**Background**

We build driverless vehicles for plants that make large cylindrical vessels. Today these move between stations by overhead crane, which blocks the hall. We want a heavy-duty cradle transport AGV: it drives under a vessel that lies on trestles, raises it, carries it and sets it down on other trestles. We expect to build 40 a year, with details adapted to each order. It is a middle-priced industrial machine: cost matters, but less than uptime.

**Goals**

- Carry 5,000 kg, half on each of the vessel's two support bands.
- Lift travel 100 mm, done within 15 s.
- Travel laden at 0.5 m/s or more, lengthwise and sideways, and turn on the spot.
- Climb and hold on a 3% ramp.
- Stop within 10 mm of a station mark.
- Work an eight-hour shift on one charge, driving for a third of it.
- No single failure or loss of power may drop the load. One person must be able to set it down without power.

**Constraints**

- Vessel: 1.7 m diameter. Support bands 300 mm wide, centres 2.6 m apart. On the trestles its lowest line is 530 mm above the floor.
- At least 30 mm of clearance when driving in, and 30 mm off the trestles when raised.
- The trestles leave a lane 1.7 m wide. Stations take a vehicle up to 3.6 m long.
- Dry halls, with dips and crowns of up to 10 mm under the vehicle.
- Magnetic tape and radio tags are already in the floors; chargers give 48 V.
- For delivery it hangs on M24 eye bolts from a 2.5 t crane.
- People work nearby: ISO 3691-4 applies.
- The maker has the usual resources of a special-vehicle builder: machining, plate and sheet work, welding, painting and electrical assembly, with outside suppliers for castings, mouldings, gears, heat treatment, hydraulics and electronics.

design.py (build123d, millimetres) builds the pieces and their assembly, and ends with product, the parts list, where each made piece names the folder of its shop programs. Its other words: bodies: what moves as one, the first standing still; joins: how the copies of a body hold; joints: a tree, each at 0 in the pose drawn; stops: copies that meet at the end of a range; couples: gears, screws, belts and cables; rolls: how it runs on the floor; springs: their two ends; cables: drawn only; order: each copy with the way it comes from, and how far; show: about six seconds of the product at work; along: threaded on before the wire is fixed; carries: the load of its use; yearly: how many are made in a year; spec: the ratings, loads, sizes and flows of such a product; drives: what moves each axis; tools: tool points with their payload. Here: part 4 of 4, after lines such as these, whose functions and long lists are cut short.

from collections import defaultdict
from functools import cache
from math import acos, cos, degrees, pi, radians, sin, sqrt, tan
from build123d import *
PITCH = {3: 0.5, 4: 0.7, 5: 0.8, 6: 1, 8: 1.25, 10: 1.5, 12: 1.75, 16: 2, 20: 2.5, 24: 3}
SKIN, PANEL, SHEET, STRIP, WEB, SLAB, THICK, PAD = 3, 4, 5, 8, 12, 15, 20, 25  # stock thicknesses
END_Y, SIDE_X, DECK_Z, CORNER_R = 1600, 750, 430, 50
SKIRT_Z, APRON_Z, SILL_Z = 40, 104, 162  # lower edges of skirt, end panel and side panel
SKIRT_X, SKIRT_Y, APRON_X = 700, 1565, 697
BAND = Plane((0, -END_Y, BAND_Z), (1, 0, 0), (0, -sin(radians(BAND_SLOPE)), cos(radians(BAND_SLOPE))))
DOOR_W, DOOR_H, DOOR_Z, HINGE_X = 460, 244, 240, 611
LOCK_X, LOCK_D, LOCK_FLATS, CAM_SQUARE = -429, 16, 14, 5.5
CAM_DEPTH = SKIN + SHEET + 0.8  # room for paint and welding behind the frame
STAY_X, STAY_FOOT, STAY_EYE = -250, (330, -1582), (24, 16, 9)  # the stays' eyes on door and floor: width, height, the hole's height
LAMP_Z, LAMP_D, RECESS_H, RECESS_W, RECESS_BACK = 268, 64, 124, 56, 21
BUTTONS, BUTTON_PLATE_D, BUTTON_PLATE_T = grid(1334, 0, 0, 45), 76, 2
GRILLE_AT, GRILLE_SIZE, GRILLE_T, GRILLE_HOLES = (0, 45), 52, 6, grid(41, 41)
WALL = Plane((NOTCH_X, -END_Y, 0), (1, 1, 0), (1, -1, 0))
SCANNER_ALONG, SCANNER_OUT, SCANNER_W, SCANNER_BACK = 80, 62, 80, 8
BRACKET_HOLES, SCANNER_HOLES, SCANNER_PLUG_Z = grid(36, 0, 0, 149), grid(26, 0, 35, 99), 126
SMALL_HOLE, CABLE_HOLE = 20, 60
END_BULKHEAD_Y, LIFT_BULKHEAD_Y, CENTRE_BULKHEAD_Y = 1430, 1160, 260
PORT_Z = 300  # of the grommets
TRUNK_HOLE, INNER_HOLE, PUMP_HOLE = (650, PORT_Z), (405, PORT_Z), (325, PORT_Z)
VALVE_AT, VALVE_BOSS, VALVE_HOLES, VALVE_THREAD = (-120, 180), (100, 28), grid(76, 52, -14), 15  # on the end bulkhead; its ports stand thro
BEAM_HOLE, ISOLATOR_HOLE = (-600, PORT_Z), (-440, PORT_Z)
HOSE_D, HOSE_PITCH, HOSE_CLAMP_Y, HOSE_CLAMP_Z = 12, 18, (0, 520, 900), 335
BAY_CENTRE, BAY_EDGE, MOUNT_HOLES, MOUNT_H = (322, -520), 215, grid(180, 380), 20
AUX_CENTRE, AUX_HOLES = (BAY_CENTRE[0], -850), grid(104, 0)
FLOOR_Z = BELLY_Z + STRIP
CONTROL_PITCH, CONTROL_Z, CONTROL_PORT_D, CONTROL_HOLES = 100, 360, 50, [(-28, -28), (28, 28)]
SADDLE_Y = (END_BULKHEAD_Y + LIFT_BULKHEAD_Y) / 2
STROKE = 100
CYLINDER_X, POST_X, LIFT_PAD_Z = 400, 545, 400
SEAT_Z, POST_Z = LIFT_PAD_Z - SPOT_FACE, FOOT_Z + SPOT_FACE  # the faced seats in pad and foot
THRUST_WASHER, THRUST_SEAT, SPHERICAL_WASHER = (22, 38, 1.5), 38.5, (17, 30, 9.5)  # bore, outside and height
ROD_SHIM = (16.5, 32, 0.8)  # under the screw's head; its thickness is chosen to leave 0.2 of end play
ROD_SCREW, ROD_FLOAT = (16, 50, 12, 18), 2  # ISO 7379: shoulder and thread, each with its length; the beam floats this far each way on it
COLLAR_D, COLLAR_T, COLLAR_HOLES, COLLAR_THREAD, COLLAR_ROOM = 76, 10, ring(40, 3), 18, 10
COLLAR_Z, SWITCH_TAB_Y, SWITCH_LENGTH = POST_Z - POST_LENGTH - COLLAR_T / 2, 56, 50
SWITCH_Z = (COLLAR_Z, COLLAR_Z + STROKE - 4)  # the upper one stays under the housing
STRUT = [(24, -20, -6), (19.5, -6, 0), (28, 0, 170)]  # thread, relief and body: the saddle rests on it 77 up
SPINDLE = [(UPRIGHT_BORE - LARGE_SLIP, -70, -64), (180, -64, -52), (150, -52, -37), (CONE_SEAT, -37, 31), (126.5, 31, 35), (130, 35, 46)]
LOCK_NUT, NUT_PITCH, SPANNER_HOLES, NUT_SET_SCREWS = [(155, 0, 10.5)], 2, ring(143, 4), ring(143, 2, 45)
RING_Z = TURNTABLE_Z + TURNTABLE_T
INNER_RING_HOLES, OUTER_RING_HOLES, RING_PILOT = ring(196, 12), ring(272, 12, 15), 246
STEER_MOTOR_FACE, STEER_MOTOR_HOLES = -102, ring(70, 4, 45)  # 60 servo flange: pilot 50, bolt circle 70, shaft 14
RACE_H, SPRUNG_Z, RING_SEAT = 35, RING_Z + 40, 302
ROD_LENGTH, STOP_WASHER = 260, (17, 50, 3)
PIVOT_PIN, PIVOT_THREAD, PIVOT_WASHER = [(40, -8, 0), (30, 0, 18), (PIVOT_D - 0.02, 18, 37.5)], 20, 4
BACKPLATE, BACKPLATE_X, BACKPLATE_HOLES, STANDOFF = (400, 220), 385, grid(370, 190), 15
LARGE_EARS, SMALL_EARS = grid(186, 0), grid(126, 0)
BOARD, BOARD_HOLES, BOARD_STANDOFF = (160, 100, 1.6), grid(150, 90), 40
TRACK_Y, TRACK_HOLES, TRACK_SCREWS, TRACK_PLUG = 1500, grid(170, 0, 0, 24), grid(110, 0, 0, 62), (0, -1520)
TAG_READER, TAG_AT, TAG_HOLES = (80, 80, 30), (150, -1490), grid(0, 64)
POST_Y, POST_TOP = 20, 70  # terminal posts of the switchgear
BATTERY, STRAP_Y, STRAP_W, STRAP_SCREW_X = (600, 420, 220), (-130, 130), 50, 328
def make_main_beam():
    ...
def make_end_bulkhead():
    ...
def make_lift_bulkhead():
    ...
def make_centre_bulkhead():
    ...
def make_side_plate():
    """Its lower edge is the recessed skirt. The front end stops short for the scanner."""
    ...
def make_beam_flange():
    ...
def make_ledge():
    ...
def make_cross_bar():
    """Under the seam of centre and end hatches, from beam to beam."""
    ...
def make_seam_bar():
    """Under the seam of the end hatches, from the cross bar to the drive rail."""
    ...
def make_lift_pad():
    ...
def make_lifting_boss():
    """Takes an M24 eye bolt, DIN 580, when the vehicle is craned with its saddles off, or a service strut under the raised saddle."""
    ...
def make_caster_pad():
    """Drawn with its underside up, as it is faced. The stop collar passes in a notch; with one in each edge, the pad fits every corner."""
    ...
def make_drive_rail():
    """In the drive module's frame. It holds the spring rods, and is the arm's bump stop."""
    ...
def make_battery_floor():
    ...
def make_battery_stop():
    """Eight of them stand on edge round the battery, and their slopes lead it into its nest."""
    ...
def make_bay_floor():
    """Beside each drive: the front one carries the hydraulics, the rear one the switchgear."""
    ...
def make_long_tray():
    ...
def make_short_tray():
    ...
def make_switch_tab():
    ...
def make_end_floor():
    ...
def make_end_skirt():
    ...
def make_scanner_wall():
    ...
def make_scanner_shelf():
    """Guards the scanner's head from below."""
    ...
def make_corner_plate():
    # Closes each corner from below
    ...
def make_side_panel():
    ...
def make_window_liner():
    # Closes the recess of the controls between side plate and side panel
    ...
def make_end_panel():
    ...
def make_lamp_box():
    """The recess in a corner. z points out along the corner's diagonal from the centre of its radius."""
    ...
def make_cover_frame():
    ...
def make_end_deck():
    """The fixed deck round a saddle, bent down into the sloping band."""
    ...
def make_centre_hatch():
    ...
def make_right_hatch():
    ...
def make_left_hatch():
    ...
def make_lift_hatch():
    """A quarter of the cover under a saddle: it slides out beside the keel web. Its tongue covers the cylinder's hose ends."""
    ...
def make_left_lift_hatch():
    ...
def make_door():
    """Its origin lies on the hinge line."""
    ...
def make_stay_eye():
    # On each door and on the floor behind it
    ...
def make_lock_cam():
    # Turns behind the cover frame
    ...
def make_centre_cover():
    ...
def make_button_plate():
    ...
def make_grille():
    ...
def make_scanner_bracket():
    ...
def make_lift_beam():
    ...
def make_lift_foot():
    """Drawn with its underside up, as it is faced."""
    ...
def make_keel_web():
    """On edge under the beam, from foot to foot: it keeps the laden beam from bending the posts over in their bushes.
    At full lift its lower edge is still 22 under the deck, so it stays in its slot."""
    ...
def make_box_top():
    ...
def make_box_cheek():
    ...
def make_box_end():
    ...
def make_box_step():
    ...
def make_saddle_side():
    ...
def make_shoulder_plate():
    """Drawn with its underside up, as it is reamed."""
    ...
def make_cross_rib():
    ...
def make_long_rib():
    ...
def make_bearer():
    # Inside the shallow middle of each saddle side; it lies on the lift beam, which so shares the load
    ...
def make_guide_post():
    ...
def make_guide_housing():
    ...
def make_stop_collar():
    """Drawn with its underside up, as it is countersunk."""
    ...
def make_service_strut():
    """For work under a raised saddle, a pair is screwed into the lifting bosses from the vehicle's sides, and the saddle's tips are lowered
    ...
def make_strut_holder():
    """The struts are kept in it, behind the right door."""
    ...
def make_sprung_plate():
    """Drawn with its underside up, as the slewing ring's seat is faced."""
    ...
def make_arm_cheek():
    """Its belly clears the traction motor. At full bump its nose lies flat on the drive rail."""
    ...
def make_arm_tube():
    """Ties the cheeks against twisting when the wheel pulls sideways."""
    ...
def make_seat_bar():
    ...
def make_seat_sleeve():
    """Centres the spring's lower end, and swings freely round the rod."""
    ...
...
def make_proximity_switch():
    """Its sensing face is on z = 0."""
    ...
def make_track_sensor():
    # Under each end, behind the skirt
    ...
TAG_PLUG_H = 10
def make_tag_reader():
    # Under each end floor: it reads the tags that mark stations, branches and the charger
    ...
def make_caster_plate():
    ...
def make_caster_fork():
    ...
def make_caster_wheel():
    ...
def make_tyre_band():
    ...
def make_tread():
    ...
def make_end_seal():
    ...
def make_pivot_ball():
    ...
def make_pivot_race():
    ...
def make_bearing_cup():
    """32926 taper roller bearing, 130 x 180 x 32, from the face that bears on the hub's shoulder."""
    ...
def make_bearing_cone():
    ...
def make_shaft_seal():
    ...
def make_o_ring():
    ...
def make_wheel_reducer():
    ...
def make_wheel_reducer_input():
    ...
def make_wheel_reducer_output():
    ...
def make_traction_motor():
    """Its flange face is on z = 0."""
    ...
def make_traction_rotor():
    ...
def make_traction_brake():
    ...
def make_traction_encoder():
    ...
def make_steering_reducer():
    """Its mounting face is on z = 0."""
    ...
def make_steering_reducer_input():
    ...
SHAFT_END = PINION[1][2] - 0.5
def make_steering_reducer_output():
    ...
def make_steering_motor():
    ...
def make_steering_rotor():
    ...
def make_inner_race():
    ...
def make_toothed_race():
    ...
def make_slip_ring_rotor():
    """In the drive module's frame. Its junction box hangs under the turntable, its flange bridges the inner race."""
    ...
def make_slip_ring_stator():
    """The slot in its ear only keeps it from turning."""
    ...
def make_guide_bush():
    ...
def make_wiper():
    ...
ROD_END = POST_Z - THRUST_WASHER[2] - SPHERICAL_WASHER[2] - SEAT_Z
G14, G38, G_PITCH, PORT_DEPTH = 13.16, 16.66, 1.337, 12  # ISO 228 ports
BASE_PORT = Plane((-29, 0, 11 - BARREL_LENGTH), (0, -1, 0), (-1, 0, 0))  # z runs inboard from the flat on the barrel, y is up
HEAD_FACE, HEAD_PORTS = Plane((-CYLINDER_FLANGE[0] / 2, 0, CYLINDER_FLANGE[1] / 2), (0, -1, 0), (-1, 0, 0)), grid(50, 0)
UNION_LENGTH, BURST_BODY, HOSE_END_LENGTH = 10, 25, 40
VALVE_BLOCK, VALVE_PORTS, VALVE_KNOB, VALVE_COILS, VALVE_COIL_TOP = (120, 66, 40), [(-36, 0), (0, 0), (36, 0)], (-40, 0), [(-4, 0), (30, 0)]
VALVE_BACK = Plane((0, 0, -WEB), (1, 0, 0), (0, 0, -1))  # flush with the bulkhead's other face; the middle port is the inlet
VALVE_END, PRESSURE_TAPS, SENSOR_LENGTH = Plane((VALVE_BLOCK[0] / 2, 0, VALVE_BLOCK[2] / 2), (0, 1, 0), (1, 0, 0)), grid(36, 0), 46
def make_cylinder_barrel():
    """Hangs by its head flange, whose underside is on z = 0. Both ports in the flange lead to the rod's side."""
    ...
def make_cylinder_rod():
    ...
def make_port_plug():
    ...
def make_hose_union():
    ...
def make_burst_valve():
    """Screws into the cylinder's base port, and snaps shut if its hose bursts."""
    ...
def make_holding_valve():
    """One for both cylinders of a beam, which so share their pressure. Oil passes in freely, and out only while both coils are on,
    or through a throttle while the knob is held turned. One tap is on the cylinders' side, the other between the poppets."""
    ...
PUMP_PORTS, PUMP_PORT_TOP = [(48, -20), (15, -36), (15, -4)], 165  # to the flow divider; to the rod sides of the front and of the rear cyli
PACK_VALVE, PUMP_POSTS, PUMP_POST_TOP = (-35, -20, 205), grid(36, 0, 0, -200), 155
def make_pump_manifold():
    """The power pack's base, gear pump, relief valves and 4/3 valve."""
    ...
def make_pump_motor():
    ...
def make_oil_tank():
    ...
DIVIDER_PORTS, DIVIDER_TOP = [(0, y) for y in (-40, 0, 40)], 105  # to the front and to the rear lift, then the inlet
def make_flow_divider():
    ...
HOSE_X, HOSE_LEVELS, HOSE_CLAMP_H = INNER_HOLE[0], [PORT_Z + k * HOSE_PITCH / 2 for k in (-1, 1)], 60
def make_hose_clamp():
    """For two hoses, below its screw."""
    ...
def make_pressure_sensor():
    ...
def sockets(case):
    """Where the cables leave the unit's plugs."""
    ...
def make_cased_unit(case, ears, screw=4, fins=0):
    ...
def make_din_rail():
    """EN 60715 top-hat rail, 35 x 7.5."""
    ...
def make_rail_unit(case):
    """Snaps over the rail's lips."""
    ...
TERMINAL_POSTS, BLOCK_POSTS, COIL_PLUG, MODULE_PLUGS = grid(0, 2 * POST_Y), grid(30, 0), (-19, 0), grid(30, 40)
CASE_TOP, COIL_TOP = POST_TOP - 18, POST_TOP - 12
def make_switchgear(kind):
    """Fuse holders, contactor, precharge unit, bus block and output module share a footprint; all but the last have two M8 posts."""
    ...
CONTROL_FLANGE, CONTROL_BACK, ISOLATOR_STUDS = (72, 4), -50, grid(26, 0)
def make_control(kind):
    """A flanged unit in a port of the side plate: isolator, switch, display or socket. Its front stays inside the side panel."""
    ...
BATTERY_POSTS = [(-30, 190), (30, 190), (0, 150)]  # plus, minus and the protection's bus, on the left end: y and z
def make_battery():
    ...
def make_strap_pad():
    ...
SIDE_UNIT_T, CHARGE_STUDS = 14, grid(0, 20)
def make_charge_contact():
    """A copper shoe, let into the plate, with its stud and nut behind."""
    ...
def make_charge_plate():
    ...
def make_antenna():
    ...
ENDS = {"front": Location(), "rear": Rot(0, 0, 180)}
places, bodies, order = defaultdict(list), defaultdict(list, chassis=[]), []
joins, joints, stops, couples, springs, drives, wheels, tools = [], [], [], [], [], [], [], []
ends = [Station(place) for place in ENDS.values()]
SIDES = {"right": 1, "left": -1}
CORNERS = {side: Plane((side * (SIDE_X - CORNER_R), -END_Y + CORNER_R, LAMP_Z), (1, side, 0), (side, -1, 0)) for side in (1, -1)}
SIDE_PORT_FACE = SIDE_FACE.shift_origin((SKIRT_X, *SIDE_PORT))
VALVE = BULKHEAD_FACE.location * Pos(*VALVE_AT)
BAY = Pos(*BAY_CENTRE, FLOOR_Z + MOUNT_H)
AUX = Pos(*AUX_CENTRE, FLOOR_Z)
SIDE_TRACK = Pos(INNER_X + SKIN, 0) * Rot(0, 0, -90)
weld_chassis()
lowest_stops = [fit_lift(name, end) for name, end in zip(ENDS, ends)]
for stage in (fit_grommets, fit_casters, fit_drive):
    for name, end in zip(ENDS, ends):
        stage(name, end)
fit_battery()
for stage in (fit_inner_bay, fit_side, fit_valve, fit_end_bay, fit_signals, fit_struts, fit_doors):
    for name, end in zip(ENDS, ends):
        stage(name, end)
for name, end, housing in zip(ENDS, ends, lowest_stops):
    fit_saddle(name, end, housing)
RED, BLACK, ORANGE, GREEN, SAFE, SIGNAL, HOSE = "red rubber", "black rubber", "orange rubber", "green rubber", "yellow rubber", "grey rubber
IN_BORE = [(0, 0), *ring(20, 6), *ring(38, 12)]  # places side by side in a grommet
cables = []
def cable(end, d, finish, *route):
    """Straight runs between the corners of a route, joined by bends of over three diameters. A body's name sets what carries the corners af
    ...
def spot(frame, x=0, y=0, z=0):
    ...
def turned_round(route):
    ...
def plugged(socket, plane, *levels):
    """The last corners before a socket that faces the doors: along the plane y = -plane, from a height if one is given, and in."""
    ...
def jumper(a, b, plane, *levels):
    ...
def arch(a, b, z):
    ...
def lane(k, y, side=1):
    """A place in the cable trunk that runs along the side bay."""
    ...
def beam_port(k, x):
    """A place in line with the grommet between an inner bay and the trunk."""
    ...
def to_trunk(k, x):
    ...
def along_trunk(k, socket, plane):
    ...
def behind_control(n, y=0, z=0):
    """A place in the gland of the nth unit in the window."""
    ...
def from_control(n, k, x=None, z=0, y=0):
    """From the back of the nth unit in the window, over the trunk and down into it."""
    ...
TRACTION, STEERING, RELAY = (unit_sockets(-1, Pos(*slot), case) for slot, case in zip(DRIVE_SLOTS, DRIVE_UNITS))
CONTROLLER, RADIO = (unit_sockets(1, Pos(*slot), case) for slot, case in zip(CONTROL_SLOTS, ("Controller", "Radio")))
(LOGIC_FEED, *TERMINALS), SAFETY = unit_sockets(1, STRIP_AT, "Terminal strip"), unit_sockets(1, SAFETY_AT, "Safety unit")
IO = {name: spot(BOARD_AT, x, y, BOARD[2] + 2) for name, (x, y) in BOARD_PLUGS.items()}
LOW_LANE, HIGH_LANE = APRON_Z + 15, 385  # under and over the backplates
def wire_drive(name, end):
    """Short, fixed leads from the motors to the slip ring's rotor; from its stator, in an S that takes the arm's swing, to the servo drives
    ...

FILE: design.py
def wire_end(name, end):
    cable(end, 5, RED, *jumper(TRACTION[9], STEERING[0], 1540))
    cable(end, 7, RED, *jumper(TRACTION[8], STEERING[1], 1552))
    cable(end, 6, SIGNAL, *jumper(TRACTION[7], STEERING[2], 1544, 190))
    cable(end, 5, RED, *jumper(LOGIC_FEED, TRACTION[6], 1540, LOW_LANE + 8))
    cable(end, 6, SIGNAL, *jumper(TERMINALS[1], TRACTION[5], 1543, LOW_LANE - 1))
    cable(end, 5, BLACK, *jumper(TRACTION[4], RELAY[0], 1540, 362))
    cable(end, 5, SAFE, *plugged(SAFETY[4], 1580, 360)[::-1], *plugged(RELAY[2], 1540, 360))
    cable(end, 6, SIGNAL, *jumper(TERMINALS[0], IO["bus"], 1532, 143))
    cable(end, 6, SAFE, *jumper(SAFETY[0], IO["valve supply"], 1551, 137))
    for coil, plug, plane in zip(VALVE_COILS, ("first valve", "second valve"), (1534, 1541)):
        cable(end, 4, SIGNAL, *jumper(spot(VALVE, *coil, VALVE_COIL_TOP), IO[plug], plane))
    plug_x, face, plug_z = IO["pressure"]
    for tap, side, x, plane in zip(PRESSURE_TAPS, (-1, 1), (8, 6), (1520, 1512)):
        start = spot(VALVE * VALVE_END.location, *tap, SENSOR_LENGTH)
        cable(end, 4, SIGNAL, start, (x, *start[1:]), (x, -plane, start[2]), *plugged((plug_x + 4.5 * side, face, plug_z), plane, start[2]))
    cable(end, 6, SIGNAL, *jumper(TERMINALS[3], CONTROLLER[2], 1540))
    cable(end, 5, SAFE, *jumper(TERMINALS[7], SAFETY[1], 1558, 148))
    cable(end, 5, SIGNAL, (*TRACK_PLUG, SKIRT_Z + 48), (*TRACK_PLUG, 165), (190, -1541, 165), *plugged(CONTROLLER[0], 1541, 235))
    cable(end, 5, SIGNAL, (*TAG_AT, APRON_Z + TAG_PLUG_H), (*TAG_AT, 190), (TAG_AT[0], -1533, 225), *plugged(CONTROLLER[1], 1533, 245))
    plug = spot(SIDE_TRACK, 0, TRACK_PLUG[1] + TRACK_Y, SKIRT_Z + 48)
    cable(end, 5, SIGNAL, plug, (*plug[:2], 200), (590, 0, 230), (590, -40, lane(10, 0)[2]), lane(10, -140), lane(10, -1535), *plugged(CONTROLLER[4], 1535, 345))
    wall = lambda up, out: spot(WALL, SCANNER_ALONG, SCANNER_PLUG_Z + up, out)
    cable(end, 6, SAFE, wall(-3, SCANNER_BACK - 4), wall(-3, -45), (575, -1540, LOW_LANE + 4), *plugged(TERMINALS[6], 1540, LOW_LANE + 4))
    cable(end, 5, GREEN, wall(3, SCANNER_BACK - 4), wall(3, -45), (590, -1535, 150), (570, -1535, 245), *plugged(CONTROLLER[3], 1535, 245))
    band = lambda at, depth: spot(BAND, *at, -depth)
    cable(end, 4, SIGNAL, band(GRILLE_AT, 22), band(GRILLE_AT, 46), *plugged(IO["sounder"], 1536))
    for (hand, side), button, socket in zip(SIDES.items(), BUTTONS[::-1], (TERMINALS[5], TERMINALS[2])):
        cable(end, 5, SAFE, band(button, 34), band(button, 70), (side * 600, -1545, HIGH_LANE - 30), *plugged(socket, 1580, HIGH_LANE - 15))
        lamp = lambda out: spot(CORNERS[side], 0, 0, out)
        cable(end, 4, SIGNAL, lamp(RECESS_BACK - 12), lamp(-30), (side * 680, -1505, 340), (side * 630, -1505, HIGH_LANE + 12),
              *plugged(IO[f"{hand} lamp"], 1505, HIGH_LANE + 12))
        # The door's stay: a wire rope, 465 long, swaged to both eyes
        floor_eye, door_eye = (side * STAY_FOOT[0], STAY_FOOT[1], APRON_Z + SHEET + STAY_EYE[2]), (side * (HINGE_X + STAY_X), -END_Y + SKIN + STAY_EYE[2])
        slack = [(side * x, door_eye[1], z) for x, z in ((480, 118), (560, 150), (490, 218))]
        cable(end, 3, "steel", floor_eye, *slack, f"{name} {hand} door", (*door_eye, 218), (*door_eye, DOOR_Z))
    for k, z, plug, y, level in ((17, SWITCH_Z[0], "lowered", -1462, LOW_LANE + 3), (15, SWITCH_Z[1], "raised", -1468, LOW_LANE - 3)):
        tail = -SADDLE_Y - COLLAR_D / 2 - 2 - SWITCH_LENGTH
        cable(end, 4, SIGNAL, (POST_X, tail, z), (POST_X, tail - 18, z), lane(k, tail - 18), lane(k, y), (615, y, level), (100, y, level),
              *plugged(IO[plug], 1500, level))


PORTS, PACK_PORTS = [spot(AUX, x, y, DIVIDER_TOP) for x, y in DIVIDER_PORTS], [spot(BAY, x, y, PUMP_PORT_TOP) for x, y in PUMP_PORTS]


def pipe_hydraulics(front):
    """Pump to flow divider, a hose from there to each holding valve, and one on to each of its cylinders; a hose to the rod sides of each pair.
    They are thermoplastic, SAE 100R7 1/4 (19 MPa, least radius 35), and keep clear of the keel webs."""
    low, high = HOSE_LEVELS
    cylinder, reach = Pos(CYLINDER_X, 0, SEAT_Z), UNION_LENGTH + HOSE_END_LENGTH
    base_x, _, base_z = spot(cylinder * BASE_PORT.location, 0, 0, BURST_BODY + HOSE_END_LENGTH)
    head_x, _, head_z = spot(cylinder * HEAD_FACE.location, 0, 0, reach)
    cable(front, HOSE_D, HOSE, *arch(PACK_PORTS[0], PORTS[2], 345))
    for turn, sign, outlet, rod_side in zip(ENDS.values(), (-1, 1), PORTS, PACK_PORTS[1:]):
        y, inside = sign * SADDLE_Y, sign * (LIFT_BULKHEAD_Y + 55)
        left, inlet, right = sorted(spot(turn * VALVE * VALVE_BACK.location, *port, reach) for port in VALVE_PORTS)
        cable(front, HOSE_D, HOSE, outlet, (*outlet[:2], low), (HOSE_X, outlet[1] + sign * 45, low), (HOSE_X, inside, low), (310, inside, low), (inlet[0], inside, inlet[2]), inlet)
        for side, port in ((-1, left), (1, right)):
            cable(front, HOSE_D, HOSE, port, (port[0], y, port[2]), (side * (base_x - 60), y, base_z), (side * base_x, y, base_z))
        inner, outer = (y + sign * offset for offset, _ in HEAD_PORTS)
        over = [(HOSE_X - 20, -960, 362), (HOSE_X, -1080, high)] if sign < 0 else [(HOSE_X, -430, 362), (HOSE_X, -320, high)]
        cable(front, HOSE_D, HOSE, rod_side, (*rod_side[:2], 362), *over, (HOSE_X, inside, high), (240, inside, high + 10), (240, inner, head_z), (head_x, inner, head_z))
        cable(front, HOSE_D, HOSE, (head_x, outer, head_z), (270, outer, head_z), (0, outer + sign * 50, 360), (-270, outer, head_z), (-head_x, outer, head_z))


def wire_recovery(front):
    """Pendant, rescue socket and release key: the key passes the rescue supply on to both brake relays, and the safety controller reads key and pendant."""
    for n, k, finish, socket, plane, way in ((0, 12, SIGNAL, TERMINALS[11], 1554, (580, 3)), (0, 13, SAFE, SAFETY[3], 1548, (570, -3)),
                                             (1, 5, RED, TERMINALS[10], 1560, (600, 3)), (2, 7, SAFE, SAFETY[5], 1578, (628, 3, -3))):
        cable(front, 5, finish, *from_control(n, k, *way), *along_trunk(k, socket, plane))
    socket, key = behind_control(1, z=-3), behind_control(2, 3, 3)
    cable(front, 5, RED, socket, (625, *socket[1:]), (625, *key[1:]), key)
    cable(front, 5, RED, *from_control(2, 4, 620, -3, -3), lane(4, -1546), (620, -1546, 370), *plugged(RELAY[1], 1546, 370))
    key = behind_control(2, 3, -3)
    rear_end = [lane(4, -1530, -1), (-620, -1530, 370), *plugged(RELAY[1], 1530, 370)]
    cable(front, 5, RED, key, (610, *key[1:]), (610, key[1] + 30, lane(4, 0)[2]), lane(4, -480), *turned_round(rear_end))


def wire_front(front):
    valve, level = spot(BAY, *PACK_VALVE), HIGH_LANE + 23
    cable(front, 6, SIGNAL, valve, (*valve[:2], 335), (310, -605, 335), *to_trunk(2, 385), lane(2, -1470), (622, -1470, level), (110, -1470, level), *plugged(IO["pack valve"], 1520, level))
    stud = spot(SIDE_PORT_FACE, 0, 0, -STRIP - 12)
    cable(front, 5, BLACK, stud, (580, *stud[1:]), (580, -680, lane(14, 0)[2]), lane(14, -760), *along_trunk(14, RADIO[1], 1516))
    cable(front, 5, GREEN, *jumper(CONTROLLER[5], RADIO[0], 1543))
    cable(front, 5, SAFE, *jumper(TERMINALS[8], SAFETY[2], 1548, 226))
    far_end = [lane(0, -1520, -1), (-620, -1520, HIGH_LANE), (300, -1520, HIGH_LANE), *plugged(TERMINALS[4], 1566, 345)]
    cable(front, 10, SIGNAL, *plugged(TERMINALS[4], 1574)[::-1], lane(0, -1574), *turned_round(far_end))


def wire_power(rear):
    def post(k, x=0, y=0, z=POST_TOP):
        _, at_x, at_y = SWITCHGEAR[k]
        return spot(BAY, at_x + x, at_y + y, PANEL + z)

    fuse, first, second, drive_fuses, pump, minus, branch_fuses, precharge, charger, module = range(len(SWITCHGEAR))
    linked = POST_TOP + 11  # on the screw of a bus link
    rise = lambda start, z: [start, (*start[:2], z)]
    out = lambda start, k, x=410: [*rise(start, beam_port(k, 0)[2]), *to_trunk(k, x)]
    coil, outputs = lambda k: post(k, *COIL_PLUG, COIL_TOP), [post(module, *p, COIL_TOP) for p in MODULE_PLUGS]
    pack = [(BATTERY[0] / 2 + 16, -y, FLOOR_Z + z) for y, z in BATTERY_POSTS]

    def from_pack(start, k):
        x, z = INNER_HOLE[0] + IN_BORE[k][0], INNER_HOLE[1] + IN_BORE[k][1]
        return [start, (x, *start[1:]), (x, -190, z), (x, -300, z)]

    cable(rear, 12, RED, *from_pack(pack[0], 1), *rise(post(fuse, y=POST_Y), 220)[::-1])
    cable(rear, 12, BLACK, *from_pack(pack[1], 4), *rise(post(minus, y=POST_Y), 285)[::-1])
    for start, (dy, _) in zip((post(first, y=POST_Y), post(fuse, y=-POST_Y)), ISOLATOR_STUDS):
        y = ISOLATOR_HOLE[0] + dy
        cable(rear, 12, RED, *rise(start, PORT_Z - 20), (430, y, PORT_Z), (505, y, PORT_Z), (590, y, CONTROL_Z), (SKIRT_X + CONTROL_BACK, y, CONTROL_Z))
    cable(rear, 12, RED, *arch(post(first, y=POST_Y), post(branch_fuses, y=POST_Y), 210))
    cable(rear, 8, RED, *arch(post(branch_fuses, y=-POST_Y), post(charger, y=POST_Y), 215))
    for y in (POST_Y, -POST_Y):
        cable(rear, 5, RED, *arch(post(second, y=y, z=linked), post(precharge, y=y), 194))
    for plug, k, z in ((outputs[3], pump, 178), (outputs[2], charger, 178), (outputs[0], precharge, 188)):
        cable(rear, 4, SIGNAL, *arch(plug, coil(k), z))

    converter = [spot(AUX, *p) for p in sockets("Converter")]
    for start, finish, socket, x in ((post(minus, y=-POST_Y), BLACK, converter[0], 228), (post(branch_fuses, *BLOCK_POSTS[0]), RED, converter[1], 238)):
        cable(rear, 5, finish, *rise(start, 200), (x, start[1] - 40, 200), (x, -740, 200), *rise(socket, 200)[::-1])
    cable(rear, 7, RED, *out(converter[2], 0, 420), *along_trunk(0, TERMINALS[8], 1572))
    cable(rear, 5, SIGNAL, *out(outputs[1], 2), *along_trunk(2, TERMINALS[9], 1566))
    cable(rear, 5, GREEN, *from_pack(pack[2], 16), (424, -420, 250), (395, -560, 280), *to_trunk(3, 415), *along_trunk(3, TERMINALS[10], 1560))
    for k, lane_k, socket, plane in ((first, 1, 2, 1555), (second, 4, 3, 1548)):
        cable(rear, 5, SAFE, *out(coil(k), lane_k), *along_trunk(lane_k, SAFETY[socket], plane))
    cable(rear, 5, SIGNAL, *from_control(1, 11), *along_trunk(11, TERMINALS[11], 1554))
    cable(rear, 5, GREEN, *from_control(2, 9), *along_trunk(9, CONTROLLER[5], 1543))

    for block_k, finish, socket, (near, far), y in ((drive_fuses, RED, 0, (5, 18), -1480), (minus, BLACK, 1, (6, 8), -1492)):
        cable(rear, 8, finish, *out(post(block_k, *BLOCK_POSTS[0]), near, 420), lane(near, y), (630, y, HIGH_LANE - 8), (-440, y, HIGH_LANE - 8), *plugged(TRACTION[socket], 1556, 320))
        plane = 1556 + 14 * socket
        cable(rear, 8, finish, *out(post(block_k, *BLOCK_POSTS[1]), far, 420), *turned_round([lane(far, -plane, -1), *plugged(TRACTION[socket], plane)]))

    for start, k, finish, stud, x in ((post(charger, y=-POST_Y), 15, RED, CHARGE_STUDS[1], 560), (post(minus, y=-POST_Y), 17, BLACK, CHARGE_STUDS[0], 545)):
        end = spot(SIDE_PORT_FACE, *stud, -STRIP - 12)
        cable(rear, 8, finish, *rise(start, beam_port(k, 0)[2]), beam_port(k, 410), beam_port(k, x), (x, *end[1:]), end)

    for start, finish, terminal, z in ((post(pump, y=-POST_Y), RED, PUMP_POSTS[1], PORT_Z + 16), (post(minus, y=-POST_Y), BLACK, PUMP_POSTS[0], PORT_Z + 5)):
        x, y = PUMP_HOLE[0], -BATTERY[1] / 2 - 12  # beside the battery, which so lifts out freely
        cable(rear, 8, finish, *rise(start, z), (x, -310, z), (x, y, z), (-x, y, z), *turned_round([(x, -310, z), (x - 65, -420, z), (x - 65, -640, z), *rise(spot(BAY, *terminal, PUMP_POST_TOP), z)[::-1]]))


for name, end in zip(ENDS, ends):
    wire_drive(name, end)
    wire_end(name, end)
pipe_hydraulics(ends[0])
wire_front(ends[0])
wire_recovery(ends[0])
wire_power(ends[1])


# ---------------------------------------------------------------- The product


def copies(piece, name):
    return [place * piece for place in places[name]]


if __name__ == "__main__":
    assembly = Compound(children=[
        *copies(make_main_beam(), "Main beam"),  # Main beam
        *copies(make_centre_bulkhead(), "Centre bulkhead"),  # Centre bulkhead
        *copies(make_lift_bulkhead(), "Lift bulkhead"),  # Lift bulkhead
        *copies(make_end_bulkhead(), "End bulkhead"),  # End bulkhead
        *copies(make_battery_floor(), "Battery floor"),  # Battery floor
        *copies(make_battery_stop(), "Battery stop"),  # Battery stop
        *copies(make_bay_floor(), "Bay floor"),  # Bay floor
        *copies(make_drive_rail(), "Drive rail"),  # Drive rail
        *copies(make_cross_bar(), "Cross bar"),  # Cross bar
        *copies(make_seam_bar(), "Seam bar"),  # Seam bar
        *copies(make_switch_tab(), "Switch tab"),  # Switch tab
        *copies(make_side_plate(), "Side plate"),  # Side plate
        *copies(make_window_liner(), "Window liner"),  # Window liner
        *copies(make_caster_pad(), "Caster pad"),  # Caster pad
        *copies(make_long_tray(), "Long tray"),  # Long tray
        *copies(make_lift_pad(), "Lift pad"),  # Lift pad
        *copies(make_lifting_boss(), "Lifting boss"),  # Lifting boss
        *copies(make_short_tray(), "Short tray"),  # Short tray
        *copies(make_beam_flange(), "Beam flange"),  # Beam flange
        *copies(make_ledge(), "Ledge"),  # Ledge
        *copies(make_side_panel(), "Side panel"),  # Side panel
        *copies(make_weld_nut(), "Weld nut"),  # Weld nut
        *copies(make_end_floor(), "End floor"),  # End floor
        *copies(make_stay_eye(), "Stay eye"),  # Stay eye
        *copies(make_strut_holder(), "Strut holder"),  # Strut holder
        *copies(make_end_skirt(), "End skirt"),  # End skirt
        *copies(make_scanner_wall(), "Scanner wall"),  # Scanner wall
        *copies(make_scanner_shelf(), "Scanner shelf"),  # Scanner shelf
        *copies(make_corner_plate(), "Corner plate"),  # Corner plate
        *copies(make_end_panel(), "End panel"),  # End panel
        *copies(make_cover_frame(), "Cover frame"),  # Cover frame
        *copies(make_lamp_box(), "Lamp box"),  # Lamp box
        *copies(make_end_deck(), "End deck"),  # End deck
        *copies(make_hose_clamp(), "Hose clamp"),  # Hose clamp
        *copies(make_grommet(CABLE_HOLE, WEB), "Grommet"),  # Grommet
        *copies(make_grommet(SMALL_HOLE, SHEET), "Small grommet"),  # Small grommet
        *copies(make_caster_plate(), "Caster plate"),  # Caster plate
        *copies(make_caster_fork(), "Caster fork"),  # Caster fork
        *copies(make_caster_wheel(), "Caster wheel"),  # Caster wheel
        *copies(make_turntable(), "Turntable"),  # Turntable
        *copies(make_upright(), "Upright"),  # Upright
        *copies(make_gusset(), "Gusset"),  # Gusset
        *copies(make_spindle(), "Spindle"),  # Spindle
        *copies(make_hub(), "Hub"),  # Hub
        *copies(make_tyre_band(), "Tyre band"),  # Tyre band
        *copies(make_tread(), "Tread"),  # Tread
        *copies(make_bearing_cup(), "Bearing cup"),  # Bearing cup
        *copies(make_bearing_cone(), "Bearing cone"),  # Bearing cone
        *copies(make_cone_spacer(), "Cone spacer"),  # Cone spacer
        *copies(make_shaft_seal(), "Shaft seal"),  # Shaft seal
        *copies(make_lock_nut(), "Lock nut"),  # Lock nut
        *copies(make_wheel_reducer(), "Wheel reducer"),  # Wheel reducer
        *copies(make_wheel_reducer_input(), "Wheel reducer input"),  # Wheel reducer input
        *copies(make_wheel_reducer_output(), "Wheel reducer output"),  # Wheel reducer output
        *copies(make_traction_motor(), "Traction motor"),  # Traction motor
        *copies(make_traction_rotor(), "Traction rotor"),  # Traction rotor
        *copies(make_traction_brake(), "Traction brake"),  # Traction brake
        *copies(make_traction_encoder(), "Traction encoder"),  # Traction encoder
        *copies(make_drive_cap(), "Drive cap"),  # Drive cap
        *copies(make_o_ring(), "Cap O-ring"),  # Cap O-ring
        *copies(make_end_seal(), "End seal"),  # End seal
        *copies(make_steering_reducer(), "Steering reducer"),  # Steering reducer
        *copies(make_steering_reducer_input(), "Steering reducer input"),  # Steering reducer input
        *copies(make_steering_reducer_output(), "Steering reducer output"),  # Steering reducer output
        *copies(make_steering_motor(), "Steering motor"),  # Steering motor
        *copies(make_steering_rotor(), "Steering rotor"),  # Steering rotor
        *copies(make_key(), "Key"),  # Key
        *copies(make_pinion(), "Pinion"),  # Pinion
        *copies(make_washer(8.4, 24, 2), "Washer M8"),  # Washer M8
        *copies(make_inner_race(), "Inner race"),  # Inner race
        *copies(make_toothed_race(), "Toothed race"),  # Toothed race
        *copies(make_sprung_plate(), "Sprung plate"),  # Sprung plate
        *copies(make_arm_cheek(), "Arm cheek"),  # Arm cheek
        *copies(make_seat_bar(), "Seat bar"),  # Seat bar
        *copies(make_arm_tube(), "Arm tube"),  # Arm tube
        *copies(make_pivot_pin(), "Pivot pin"),  # Pivot pin
        *copies(make_pivot_block(), "Pivot block"),  # Pivot block
        *copies(make_pivot_race(), "Pivot race"),  # Pivot race
        *copies(make_pivot_ball(), "Pivot ball"),  # Pivot ball
        *copies(make_washer(10.5, 28, PIVOT_WASHER), "Washer M10"),  # Washer M10
        *copies(make_seat_sleeve(), "Seat sleeve"),  # Seat sleeve
        *copies(make_proximity_switch(), "Proximity switch"),  # Proximity switch
        *copies(make_nut(12, 18, 6), "Thin nut M12"),  # Thin nut M12
        *copies(make_slip_ring_rotor(), "Slip ring rotor"),  # Slip ring rotor
        *copies(make_slip_ring_stator(), "Slip ring stator"),  # Slip ring stator
        *copies(make_suspension_spring(), "Suspension spring"),  # Suspension spring
        *copies(make_spring_cap(), "Spring cap"),  # Spring cap
        *copies(make_spring_rod(), "Spring rod"),  # Spring rod
        *copies(make_nut(16, 24, 8), "Thin nut M16"),  # Thin nut M16
        *copies(make_locking_nut(), "Locking nut M16"),  # Locking nut M16
        *copies(make_washer(*STOP_WASHER), "Washer M16"),  # Washer M16
        *copies(make_cylinder_barrel(), "Cylinder barrel"),  # Cylinder barrel
        *copies(make_cylinder_rod(), "Cylinder rod"),  # Cylinder rod
        *copies(make_holding_valve(), "Holding valve"),  # Holding valve
        *copies(make_pressure_sensor(), "Pressure sensor"),  # Pressure sensor
        *copies(make_port_plug(), "Port plug"),  # Port plug
        *copies(make_hose_union(), "Hose union"),  # Hose union
        *copies(make_burst_valve(), "Burst valve"),  # Burst valve
        *copies(make_washer(*SPHERICAL_WASHER), "Spherical washer"),  # Spherical washer
        *copies(make_washer(*THRUST_WASHER), "Thrust washer"),  # Thrust washer
        *copies(make_washer(*ROD_SHIM), "Rod shim"),  # Rod shim
        *copies(make_shoulder_screw(), "Shoulder screw"),  # Shoulder screw
        *copies(make_service_strut(), "Service strut"),  # Service strut
        *copies(make_guide_housing(), "Guide housing"),  # Guide housing
        *copies(make_guide_bush(), "Guide bush"),  # Guide bush
        *copies(make_wiper(), "Wiper"),  # Wiper
        *copies(make_guide_post(), "Guide post"),  # Guide post
        *copies(make_stop_collar(), "Stop collar"),  # Stop collar
        *copies(make_eye_plug(), "Eye plug"),  # Eye plug
        *copies(make_battery(), "Battery"),  # Battery
        *copies(make_battery_strap(), "Battery strap"),  # Battery strap
        *copies(make_strap_pad(), "Strap pad"),  # Strap pad
        *copies(make_rubber_mount(), "Rubber mount"),  # Rubber mount
        *copies(make_pump_manifold(), "Pump manifold"),  # Pump manifold
        *copies(make_pump_motor(), "Pump motor"),  # Pump motor
        *copies(make_oil_tank(), "Oil tank"),  # Oil tank
        *copies(make_flow_divider(), "Flow divider"),  # Flow divider
        *copies(make_antenna(), "Antenna"),  # Antenna
        *copies(make_power_plate(), "Power plate"),  # Power plate
        *copies(make_switchgear("Main fuse"), "Main fuse"),  # Main fuse
        *copies(make_switchgear("Contactor"), "Contactor"),  # Contactor
        *copies(make_switchgear("Bus block"), "Bus block"),  # Bus block
        *copies(make_switchgear("Precharge unit"), "Precharge unit"),  # Precharge unit
        *copies(make_switchgear("Drive fuses"), "Drive fuses"),  # Drive fuses
        *copies(make_switchgear("Branch fuses"), "Branch fuses"),  # Branch fuses
        *copies(make_switchgear("Output module"), "Output module"),  # Output module

        *copies(make_bus_link(), "Bus link"),  # Bus link
        *copies(make_switchgear_hood(), "Switchgear hood"),  # Switchgear hood
        *copies(make_cased_unit("Converter", tuple(AUX_HOLES), screw=6, fins=6), "Converter"),  # Converter
        *copies(make_charge_plate(), "Charge plate"),  # Charge plate
        *copies(make_charge_contact(), "Plus contact"),  # Plus contact
        *copies(make_charge_contact(), "Minus contact"),  # Minus contact
        *copies(make_control("Isolator"), "Isolator"),  # Isolator
        *copies(make_control("Switch"), "Key switch"),  # Key switch
        *copies(make_control("Display"), "Display"),  # Display
        *copies(make_control("Socket"), "Pendant socket"),  # Pendant socket
        *copies(make_control("Socket"), "Rescue socket"),  # Rescue socket
        *copies(make_control("Switch"), "Brake release"),  # Brake release
        *copies(make_standoff(6, 10, STANDOFF, 9), "Standoff M6"),  # Standoff M6
        *copies(make_drive_backplate(), "Drive backplate"),  # Drive backplate
        *copies(make_cased_unit("Traction drive", tuple(LARGE_EARS), fins=12), "Traction drive"),  # Traction drive
        *copies(make_cased_unit("Steering drive", tuple(SMALL_EARS), fins=8), "Steering drive"),  # Steering drive
        *copies(make_cased_unit("Brake relay", tuple(SMALL_EARS)), "Brake relay"),  # Brake relay
        *copies(make_control_backplate(), "Control backplate"),  # Control backplate
        *copies(make_cased_unit("Controller", tuple(LARGE_EARS)), "Main controller"),  # Main controller
        *copies(make_cased_unit("Radio", tuple(SMALL_EARS)), "Radio"),  # Radio
        *copies(make_din_rail(), "Mounting rail"),  # Mounting rail
        *copies(make_rail_unit("Terminal strip"), "Terminal strip"),  # Terminal strip
        *copies(make_rail_unit("Safety unit"), "Safety controller"),  # Safety controller
        *copies(make_rail_unit("Safety unit"), "Safety module"),  # Safety module
        *copies(make_standoff(3, 5.5, BOARD_STANDOFF, 6), "Standoff M3"),  # Standoff M3
        *copies(make_io_board(), "IO board"),  # IO board
        *copies(make_cased_unit("Controller", tuple(LARGE_EARS)), "Motion controller"),  # Motion controller
        *copies(make_scanner_bracket(), "Scanner bracket"),  # Scanner bracket
        *copies(make_scanner_housing(), "Scanner housing"),  # Scanner housing
        *copies(make_scanner_head(), "Scanner head"),  # Scanner head
        *copies(make_track_bracket(), "Track bracket"),  # Track bracket
        *copies(make_track_sensor(), "Track sensor"),  # Track sensor
        *copies(make_tag_reader(), "Tag reader"),  # Tag reader
        *copies(make_lamp_base(), "Lamp base"),  # Lamp base
        *copies(make_lamp_dome(), "Lamp dome"),  # Lamp dome
        *copies(make_button_plate(), "Button plate"),  # Button plate
        *copies(make_stop_button(), "Stop button"),  # Stop button
        *copies(make_stop_cap(), "Stop cap"),  # Stop cap
        *copies(make_nut(22, 27, 5), "Button nut"),  # Button nut
        *copies(make_sounder(), "Sounder"),  # Sounder
        *copies(make_grille(), "Grille"),  # Grille
        *copies(make_centre_cover(), "Centre cover"),  # Centre cover
        *copies(make_door(), "Door"),  # Door
        *copies(make_door_pull(), "Door pull"),  # Door pull
        *copies(make_lock_housing(), "Lock housing"),  # Lock housing
        *copies(make_lock_plug(), "Lock plug"),  # Lock plug
        *copies(make_nut(LOCK_D, 20, 4), "Cam lock nut"),  # Cam lock nut
        *copies(make_lock_cam(), "Lock cam"),  # Lock cam
        *copies(make_fixed_leaf(), "Fixed leaf"),  # Fixed leaf
        *copies(make_door_leaf(), "Door leaf"),  # Door leaf
        *copies(make_centre_hatch(), "Centre hatch"),  # Centre hatch
        *copies(make_right_hatch(), "Right hatch"),  # Right hatch
        *copies(make_left_hatch(), "Left hatch"),  # Left hatch
        *copies(make_lift_hatch(), "Lift hatch"),  # Lift hatch
        *copies(make_left_lift_hatch(), "Left lift hatch"),  # Left lift hatch
        *copies(make_lift_beam(), "Lift beam"),  # Lift beam
        *copies(make_keel_web(), "Keel web"),  # Keel web
        *copies(make_lift_foot(), "Lift foot"),  # Lift foot
        *copies(make_box_step(), "Box step"),  # Box step
        *copies(make_box_end(), "Box end"),  # Box end
        *copies(make_box_top(), "Box top"),  # Box top
        *copies(make_box_cheek(), "Box cheek"),  # Box cheek
        *copies(make_dowel(16, 30), "Dowel 16x30"),  # Dowel 16x30
        *copies(make_saddle_side(), "Saddle side"),  # Saddle side
        *copies(make_bearer(), "Bearer"),  # Bearer
        *copies(make_shoulder_plate(), "Shoulder plate"),  # Shoulder plate
        *copies(make_cross_rib(), "Cross rib"),  # Cross rib
        *copies(make_long_rib(), "Long rib"),  # Long rib
        *copies(make_button_screw(4, 6), "Button screw M4x6"),  # Button screw M4x6
        *copies(make_button_screw(4, 8), "Button screw M4x8"),  # Button screw M4x8
        *copies(make_button_screw(8, 16), "Button screw M8x16"),  # Button screw M8x16
        *copies(make_button_screw(4, 8), "Cover screw M4x8"),  # Cover screw M4x8
        *copies(make_sunk_screw(6, 12), "Hatch screw M6x12"),  # Hatch screw M6x12
        *copies(make_sunk_screw(6, 16), "Hatch screw M6x16"),  # Hatch screw M6x16
        *copies(make_button_screw(4, 8), "Painted screw M4x8"),  # Painted screw M4x8
        *copies(make_button_screw(5, 8), "Painted screw M5x8"),  # Painted screw M5x8
        *copies(make_cap_screw(3, 6), "Screw M3x6"),  # Screw M3x6
        *copies(make_cap_screw(4, 8), "Screw M4x8"),  # Screw M4x8
        *copies(make_cap_screw(5, 8), "Screw M5x8"),  # Screw M5x8
        *copies(make_cap_screw(5, 10), "Screw M5x10"),  # Screw M5x10
        *copies(make_cap_screw(5, 12), "Screw M5x12"),  # Screw M5x12
        *copies(make_cap_screw(5, 16), "Screw M5x16"),  # Screw M5x16
        *copies(make_cap_screw(5, 35), "Screw M5x35"),  # Screw M5x35
        *copies(make_cap_screw(6, 10), "Screw M6x10"),  # Screw M6x10
        *copies(make_cap_screw(6, 12), "Screw M6x12"),  # Screw M6x12
        *copies(make_cap_screw(6, 20), "Screw M6x20"),  # Screw M6x20
        *copies(make_cap_screw(6, 25), "Screw M6x25"),  # Screw M6x25
        *copies(make_cap_screw(6, 70), "Screw M6x70"),  # Screw M6x70
        *copies(make_cap_screw(8, 12), "Screw M8x12"),  # Screw M8x12
        *copies(make_cap_screw(8, 20), "Screw M8x20"),  # Screw M8x20
        *copies(make_cap_screw(8, 40), "Screw M8x40"),  # Screw M8x40
        *copies(make_cap_screw(10, 20), "Screw M10x20"),  # Screw M10x20
        *copies(make_cap_screw(10, 35), "Screw M10x35"),  # Screw M10x35
        *copies(make_cap_screw(10, 40), "Screw M10x40"),  # Screw M10x40
        *copies(make_cap_screw(10, 45), "Screw M10x45"),  # Screw M10x45
        *copies(make_cap_screw(10, 50), "Screw M10x50"),  # Screw M10x50
        *copies(make_cap_screw(12, 35), "Screw M12x35"),  # Screw M12x35
        *copies(make_cap_screw(16, 30), "Screw M16x30"),  # Screw M16x30
        *copies(make_cap_screw(16, 35), "Screw M16x35"),  # Screw M16x35
        *copies(make_cap_screw(20, 60), "Screw M20x60"),  # Screw M20x60
        *copies(make_set_screw(5, 10), "Set screw M5x10"),  # Set screw M5x10
        *copies(make_sunk_screw(3, 8), "Sunk screw M3x8"),  # Sunk screw M3x8
        *copies(make_sunk_screw(3, 10), "Sunk screw M3x10"),  # Sunk screw M3x10
        *copies(make_sunk_screw(8, 25), "Sunk screw M8x25"),  # Sunk screw M8x25
    ])

YELLOW, BLACK_PAINT, GREY = "#f9bd22 paint", "#141414 paint", "dark grey paint"
ZINC, BRIGHT, BLACKENED = "zinc steel", "steel", "blackened steel"
S235, S355, DX51D, C45 = "mild steel S235", "structural steel S355", "galvanised steel DX51D", "steel C45"


def made(material, finish, *names, **more):
    return {name: {"folder": name.lower().replace(" ", "_"), "material": material, "finish": finish, **more} for name in names}


def bought(description, material, *parts):
    """The parts of one bought unit: name, finish, grams and threads."""
    return {name: {"bought": description, "material": material, "finish": finish, "grams": grams, **({"threads": sum(threads, [])} if threads else {})}
            for name, finish, grams, *threads in parts}


def thread(d, z0, z1, points=((0, 0),), pitch=None, male=False, on=Plane.XY):
    at = lambda *p: [round(v, 3) for v in on.from_local_coords(p)]
    return [{"male": male, "d": d, "pitch": pitch or PITCH[d], "from": at(x, y, z0), "to": at(x, y, z1)} for x, y in points]


# Cap screws are grade 12.9. All screws in the drives, lifts and casters are set with medium threadlocker.
SCREW_KINDS = {"Screw": ("ISO4762", BLACKENED), "Button screw": ("ISO7380", ZINC), "Painted screw": ("ISO7380", YELLOW), "Cover screw": ("ISO7380", BLACKENED),
               "Sunk screw": ("ISO10642", BLACKENED), "Hatch screw": ("ISO10642", YELLOW), "Set screw": ("ISO4026", BLACKENED)}
SCREWS = {name: {"bought": f"{SCREW_KINDS[kind][0]} {size}", "finish": SCREW_KINDS[kind][1]}
          for name in places for kind, _, size in [name.rpartition(" ")] if kind in SCREW_KINDS}
STEERED = [f"{name} steering" for name in ENDS]
POST_THREADS = thread(8, POST_TOP, POST_TOP - 12, TERMINAL_POSTS)

product = {
    "name": "Heavy-duty cradle transport AGV, 5 t",
    "yearly": 40,
    "pieces": {
        **made(S355, YELLOW, "Main beam", "End bulkhead", "Lift bulkhead", "Centre bulkhead", "Side plate", "Beam flange", "Ledge", "Lift pad", "Lifting boss",
               "Caster pad", "Drive rail", "Cross bar", "Seam bar", "Switch tab", "Scanner shelf", "Strut holder"),
        **made(S235, YELLOW, "Battery floor", "Battery stop", "Bay floor", "Long tray", "Short tray", "End floor", "End skirt", "Scanner wall", "Corner plate", "Side panel", "End panel",
               "Window liner", "Lamp box", "Cover frame", "End deck", "Centre hatch", "Right hatch", "Left hatch", "Lift hatch", "Left lift hatch", "Door", "Stay eye", "Centre cover",
               "Button plate", "Scanner bracket"),
        **made(S355, BLACK_PAINT, "Lift beam", "Keel web", "Lift foot", "Box top", "Box cheek", "Box end", "Box step", "Saddle side", "Shoulder plate", "Cross rib", "Long rib", "Bearer"),
        **made(S355, GREY, "Turntable", "Upright", "Gusset", "Sprung plate", "Arm cheek", "Arm tube", "Seat bar", "Seat sleeve", "Pivot pin"),
        **made(S355, ZINC, "Pivot block", "Spring cap", "Stop collar", "Lock cam"),
        **made(S235, ZINC, "Battery strap", "Track bracket"),
        **made(C45, BLACKENED, "Guide housing", "Hub", "Drive cap"),
        **made(C45, BRIGHT, "Cone spacer"),
        **made(C45, ZINC, "Service strut", threads=thread(*STRUT[0], male=True)),
        **made(C45, BLACKENED, "Spindle", threads=thread(*SPINDLE[-1], pitch=NUT_PITCH, male=True)),
        **made(C45, BLACKENED, "Lock nut", threads=thread(SPINDLE[-1][0], *LOCK_NUT[0][1:], pitch=NUT_PITCH)),
        **made("hardened shaft steel", "chrome", "Guide post"),
        **made("alloy steel 42CrMo4", BLACKENED, "Pinion"),
        **made("spring steel", "#2456a8 paint", "Suspension spring"),
        **made("aluminium 6061-T6", "aluminium", "Grille"),
        **made(DX51D, ZINC, "Drive backplate", "Control backplate", "Power plate", "Switchgear hood"),
        **made("copper", "tin", "Bus link"),
        **made("FR4", "green", "IO board"),

        **bought("AC servo motor 48 V 1.5 kW 3000 rpm, 130 flange, with 24 V 5 N m spring brake and incremental encoder", "steel",
                 ("Traction motor", "black paint", 6200), ("Traction rotor", BRIGHT, 2600), ("Traction brake", GREY, 1700), ("Traction encoder", "black plastic", 250)),
        **bought("planetary reducer 70:1, 260 N m, splined shaft 8 x 46 x 54", "steel",
                 ("Wheel reducer", "aluminium", 4200), ("Wheel reducer input", BRIGHT, 400), ("Wheel reducer output", BRIGHT, 3400)),
        **bought("AC servo motor 48 V 400 W 3000 rpm, 60 flange, with absolute encoder", "steel", ("Steering motor", "black paint", 1000), ("Steering rotor", BRIGHT, 350)),
        **bought("planetary reducer 35:1, 110 N m, 90 flange, keyed shaft 20", "steel",
                 ("Steering reducer", "#d8381e paint", 2000, thread(5, STEER_MOTOR_FACE, STEER_MOTOR_FACE + 12, STEER_MOTOR_HOLES)), ("Steering reducer input", BRIGHT, 110),
                 ("Steering reducer output", BRIGHT, 1100, thread(8, SHAFT_END, SHAFT_END - 17))),
        **bought("sealed four-point slewing bearing 142 x 312.5 x 40, outer teeth module 2.5 z 123", "steel", ("Inner race", BRIGHT, 7000),
                 ("Toothed race", BLACKENED, 7600, thread(10, SPRUNG_Z - RING_Z, SPRUNG_Z - RING_Z - 24, OUTER_RING_HOLES))),
        **bought("taper roller bearing 32926, 130 x 180 x 32", "steel", ("Bearing cup", BRIGHT, 800), ("Bearing cone", BRIGHT, 1550)),
        **bought("radial shaft seal 150 x 180 x 12", "rubber NBR", ("Shaft seal", "black rubber", 110)),
        **bought("end seal 62 x 7, rubber on a steel cup", "rubber NBR", ("End seal", "black rubber", 25)),
        **bought("press-on tyre 250 x 90 - 210, polyurethane 93 Shore A cast on a steel band, 1400 kg", "steel", ("Tyre band", BRIGHT, 2380), ("Tread", "#c8501e rubber", 1240)),
        **bought("sealed slip ring with junction boxes: 3 x 60 A (120 A peak), 3 x 15 A, earth and 20 signal ways", "aluminium",
                 ("Slip ring rotor", "aluminium", 2100), ("Slip ring stator", "black paint", 1500)),
        **bought("maintenance-free spherical plain bearing GE 25 UK, 25 x 42 x 20", "steel", ("Pivot race", BLACKENED, 60), ("Pivot ball", "chrome", 60)),
        **bought("split-wheel swivel castor, four wheels 180 x 35 with cast nylon treads on steel cores, 90 trail, 3400 kg", "steel",
                 ("Caster plate", ZINC, 5600), ("Caster fork", ZINC, 8400), ("Caster wheel", "white plastic", 3300)),
        **bought("parallel key DIN 6885 A 6 x 6 x 32", "steel", ("Key", BRIGHT, 9)),

        **bought("double-acting hydraulic cylinder 50/32 x 100, 16 MPa, head flange, with seals and wiper", "steel",
                 ("Cylinder barrel", BLACK_PAINT, 3700, thread(G38, 0, -PORT_DEPTH, pitch=G_PITCH, on=BASE_PORT), thread(G14, 0, -PORT_DEPTH, HEAD_PORTS, G_PITCH, on=HEAD_FACE)),
                 ("Cylinder rod", "chrome", 1500, thread(ROD_SCREW[2], ROD_END, ROD_END - 20))),
        **bought("load-holding valve block G1/4: two normally closed poppets in series, 24 V 8 W each, and a spring-return manual lowering valve with throttle", "aluminium",
                 ("Holding valve", "aluminium", 1600, thread(6, 0, VALVE_THREAD, VALVE_HOLES),
                  thread(G14, 0, -PORT_DEPTH, VALVE_PORTS, G_PITCH, on=VALVE_BACK), thread(G14, 0, -14, PRESSURE_TAPS, G_PITCH, on=VALVE_END))),
        **bought("hose burst valve G3/8, shuts at 4 l/min, with hose end DN6", "steel", ("Burst valve", ZINC, 130, thread(G38, 0, 1 - PORT_DEPTH, pitch=G_PITCH, male=True))),
        **bought("straight union G1/4 with bonded seal and hose end DN6", "steel", ("Hose union", ZINC, 85, thread(G14, 0, 2 - PORT_DEPTH, pitch=G_PITCH, male=True))),
        **bought("screw plug G1/4 with seal", "steel", ("Port plug", ZINC, 18, thread(G14, 0, 2 - PORT_DEPTH, pitch=G_PITCH, male=True))),
        **bought("self-lubricating bronze bush with graphite plugs 60 x 70 x 30", "bronze", ("Guide bush", "bronze", 240)),
        **bought("metal-cased wiper 60 x 70 x 7", "rubber NBR", ("Wiper", "black rubber", 20)),
        **bought("spherical washer and seat DIN 6319 for M16", "steel", ("Spherical washer", BLACKENED, 34)),
        **bought("PTFE-faced steel thrust washer 22 x 38 x 1.5", "steel", ("Thrust washer", "grey plastic", 8)),
        **bought("hardened shim washer 16.5 x 32, in steps of 0.1 thick", "steel", ("Rod shim", BLACKENED, 4)),
        **bought("shoulder screw ISO 7379 16 x 50, M12", "steel", ("Shoulder screw", BLACKENED, 130, thread(ROD_SCREW[2], 0, -ROD_SCREW[3], male=True))),
        **bought("hydraulic power pack 48 V 1.5 kW, 4.7 l/min, float-centre 4/3 valve with two 24 V 12 W coils, 12 and 3 MPa reliefs, flow control, filter, 5 l tank", "steel",
                 ("Pump manifold", "aluminium", 5600), ("Pump motor", "black paint", 8500), ("Oil tank", "white plastic", 5200)),
        **bought("gear flow divider, two sections, each with its relief and suction valve, G3/8", "steel", ("Flow divider", GREY, 4200)),
        **bought("clamp for two 12 mm hoses", "PP", ("Hose clamp", "green plastic", 100)),
        **bought("pressure sensor 16 MPa G1/4, 24 V, 4 to 20 mA", "stainless steel", ("Pressure sensor", BRIGHT, 90, thread(G14, 0, -11, pitch=G_PITCH, male=True))),

        **bought("LiFePO4 battery pack 48 V 100 Ah with protection (BMS), thermistors and CAN", "steel", ("Battery", "#2f8f46 paint", 62000)),
        **bought("fuse holder with 150 A 80 V fuse", "plastic", ("Main fuse", "black plastic", 180, POST_THREADS)),
        **bought("fuse block 80 V, one inlet, with fuses of 70, 70 and 50 A", "plastic", ("Drive fuses", "black plastic", 280, POST_THREADS)),
        **bought("fuse block 80 V, one inlet, with fuses of 63 and 15 A", "plastic", ("Branch fuses", "black plastic", 230, POST_THREADS)),
        **bought("battery isolator switch 48 V 250 A, flange mounted, lockable", "plastic", ("Isolator", "red plastic", 380)),
        **bought("CAN output module 24 V, three outputs of 2 A", "plastic", ("Output module", "grey plastic", 150)),
        **bought("DC contactor 48 V 200 A, 24 V coil, mirror contact", "plastic", ("Contactor", "black plastic", 450, POST_THREADS)),
        **bought("copper busbar terminal block 48 V 250 A, four posts, on an insulating base", "plastic", ("Bus block", "grey plastic", 260, POST_THREADS)),
        **bought("precharge unit 48 V, 22 ohm 50 W, with 24 V relay, 5 A fuse and a cut-off after 3 s", "plastic", ("Precharge unit", "aluminium", 200, POST_THREADS)),
        **bought("DC converter 48 V to 24 V 15 A, short-circuit proof", "aluminium", ("Converter", "aluminium", 900)),
        **bought("servo drive 48 V 50 A, 100 A peak, 24 V logic supply, CANopen, stop ramp and safe torque off, brake output, fused 48 V and 24 V outlets", "aluminium", ("Traction drive", "black paint", 1500)),
        **bought("servo drive 48 V 12 A, 36 A peak, 24 V logic supply, CANopen, stop ramp and safe torque off", "aluminium", ("Steering drive", "black paint", 600)),
        **bought("safety brake relay 24 V 2 A, two force-guided contacts in series, two feeds through diodes, surge suppressor", "plastic", ("Brake relay", "yellow plastic", 160)),
        **bought("vehicle main controller 24 V 25 W, Ethernet and CAN", "aluminium", ("Main controller", "aluminium", 1100)),
        **bought("motion controller 24 V 8 W, CANopen", "aluminium", ("Motion controller", "aluminium", 800)),
        **bought("safety controller 24 V 6 W, PL e, with instant and delayed force-guided relay outputs, for 35 mm rail", "plastic", ("Safety controller", "yellow plastic", 380)),
        **bought("safety relay module 24 V 3 W, two channels, instant and delayed force-guided contacts, for 35 mm rail", "plastic", ("Safety module", "yellow plastic", 320)),
        **bought("key switch unit, off, on and reset, 24 V, flange mounted", "plastic", ("Key switch", "grey plastic", 180)),
        **bought("key switch unit, off and on, 24 V 5 A, with two monitoring contacts, flange mounted", "plastic", ("Brake release", "grey plastic", 180)),
        **bought("flanged socket with cap, 12 poles, for a hand pendant with enabling switch", "plastic", ("Pendant socket", "black plastic", 140)),
        **bought("flanged socket with cap, 24 V 16 A", "plastic", ("Rescue socket", "black plastic", 140)),
        **bought("fused plug-in terminal strip 24 V, for 35 mm rail", "plastic", ("Terminal strip", "grey plastic", 320)),
        **bought("WLAN radio 24 V 5 W", "aluminium", ("Radio", "aluminium", 300)),
        **bought("status display 24 V 3 W, flange mounted", "plastic", ("Display", "dark grey plastic", 220)),
        **bought("low-profile WLAN antenna", "plastic", ("Antenna", "black plastic", 160)),
        **bought("charging plate 48 V 60 A, two contacts", "plastic", ("Charge plate", "black plastic", 330), ("Plus contact", "copper", 150), ("Minus contact", "copper", 150)),
        **bought("safety laser scanner 270 degrees, 24 V 6 W, with measuring data over Ethernet", "aluminium",
                 ("Scanner housing", YELLOW, 600, *(thread(4, s * SCANNER_W / 2, s * (SCANNER_W / 2 - 8), SCANNER_HOLES, on=Plane.ZY) for s in (-1, 1))),
                 ("Scanner head", "#202124 plastic", 250)),
        **bought("magnetic track sensor 24 V 2 W, CAN", "aluminium", ("Track sensor", "black paint", 260, thread(5, SKIN, SKIN + 10, TRACK_SCREWS, on=Plane.XZ))),
        **bought("RFID tag reader 24 V 2 W, CAN", "plastic", ("Tag reader", "black plastic", 240)),
        **bought("inductive proximity sensor M12 x 1, 24 V", "brass", ("Proximity switch", "chrome", 25, thread(12, 0, SWITCH_LENGTH - 10, pitch=1, male=True))),
        **bought("LED dome lamp 24 V 2 W, green", "plastic", ("Lamp base", "#f5a81c plastic", 30, thread(16, 0, -12, pitch=1, male=True)), ("Lamp dome", "#2bf090 plastic", 45)),
        **bought("emergency stop button 22 mm, latching, two break contacts 24 V", "plastic",
                 ("Stop button", "black plastic", 30, thread(22, 0, -34, pitch=1, male=True)), ("Stop cap", "#f5324a plastic", 8)),
        **bought("panel nut M22 x 1", "plastic", ("Button nut", "black plastic", 2, thread(22, 0, 5, pitch=1))),
        **bought("sounder 24 V 1 W", "plastic", ("Sounder", "grey plastic", 20)),

        **bought("surface hinge 28 x 28, zinc alloy, 120 degree stop", "zinc", ("Fixed leaf", "#202124 paint", 12), ("Door leaf", "#202124 paint", 9)),
        **bought("snap-in flush pull 29 x 66", "ABS", ("Door pull", "#202124 plastic", 9)),
        **bought("quarter-turn key lock 16 mm with detents", "zinc", ("Lock housing", "chrome", 14, thread(LOCK_D, 0, -SKIN - SHEET, pitch=1, male=True)),
                 ("Lock plug", "chrome", 6, thread(4, -CAM_DEPTH - SKIN + 0.2, -2))),
        **bought("panel nut M16 x 1", "steel", ("Cam lock nut", ZINC, 4, thread(LOCK_D, 0, 4, pitch=1))),
        **bought("flanged weld nut ISO 21670 M6", "steel", ("Weld nut", YELLOW, 4, thread(6, 0, 6))),
        **bought("self-adhesive rubber strip 540 x 46 x 3", "rubber EPDM", ("Strap pad", "black rubber", 90)),
        **bought("threaded plug M24", "PA6", ("Eye plug", "black plastic", 12, thread(24, 0, -14, male=True))),
        **bought("grommet for a 60 hole in 12 mm plate", "rubber EPDM", ("Grommet", "black rubber", 22)),
        **bought("grommet for a 20 hole in 5 mm plate", "rubber EPDM", ("Small grommet", "black rubber", 2)),
        **bought("rubber mount 30 x 20, M8", "rubber NR", ("Rubber mount", "black rubber", 35, thread(8, 0, -8, male=True), thread(8, MOUNT_H, MOUNT_H - 11))),
        **bought("hexagon standoff M6 x 15", "steel", ("Standoff M6", ZINC, 9, thread(6, 0, -9, male=True), thread(6, STANDOFF, STANDOFF - 9))),
        **bought("hexagon standoff M3 x 40", "brass", ("Standoff M3", "brass", 9, thread(3, 0, -6, male=True), thread(3, BOARD_STANDOFF, BOARD_STANDOFF - 6))),
        **bought("top-hat rail EN 60715 35 x 7.5, 330 long", "steel", ("Mounting rail", ZINC, 120)),
        **bought("large washer ISO 7093 M8", "steel", ("Washer M8", ZINC, 6)),
        **bought("thick hardened washer DIN 6340 M10", "steel", ("Washer M10", BLACKENED, 16)),
        **bought("large washer ISO 7093 M16", "steel", ("Washer M16", ZINC, 41)),
        "Thin nut M12": {"bought": "ISO4035 M12x1"},
        "Thin nut M16": {"bought": "ISO4035 M16"},
        "Locking nut M16": {"bought": "ISO7040 M16"},
        "Spring rod": {"bought": f"ROD M16x{ROD_LENGTH}"},
        "Cap O-ring": {"bought": "ORING 175x2.5"},
        "Dowel 16x30": {"bought": "ISO2338 16x30"},
        **SCREWS,
    },
    "bodies": dict(bodies),
    "joins": joins,
    "joints": joints,
    "stops": stops,
    "couples": couples,
    "springs": springs,
    "drives": drives,
    "tools": tools,
    "rolls": {"along": [0, -1, 0], "wheels": wheels},
    "cables": cables,
    "order": order,
    "carries": [{"on": [f"Saddle side-{n}" for n in range(1, 5)], "newtons": 49050}],
    "show": [
        {"move": {"roll": 600}, "seconds": 1.3},
        {"move": {"front lift": STROKE, "rear lift": STROKE}, "seconds": 1.2},
        {"move": dict.fromkeys(STEERED, 90), "seconds": 0.8},
        {"move": dict.fromkeys(STEERED, 0), "seconds": 0.8},
        {"move": {"roll": 0}, "seconds": 1.3},
        {"move": {"front lift": 0, "rear lift": 0}, "seconds": 1.2},
    ],
    "spec": {"grams": 1995000, "volts": 48, "mates": [["Lifting boss-1", "M24"]],
             "work": [{"drive": f"{name} lift", "by": "fluid", "out": f"{name} lift", "travel": STROKE, "newtons": 24525, "rated": 39000} for name in ENDS]},
}
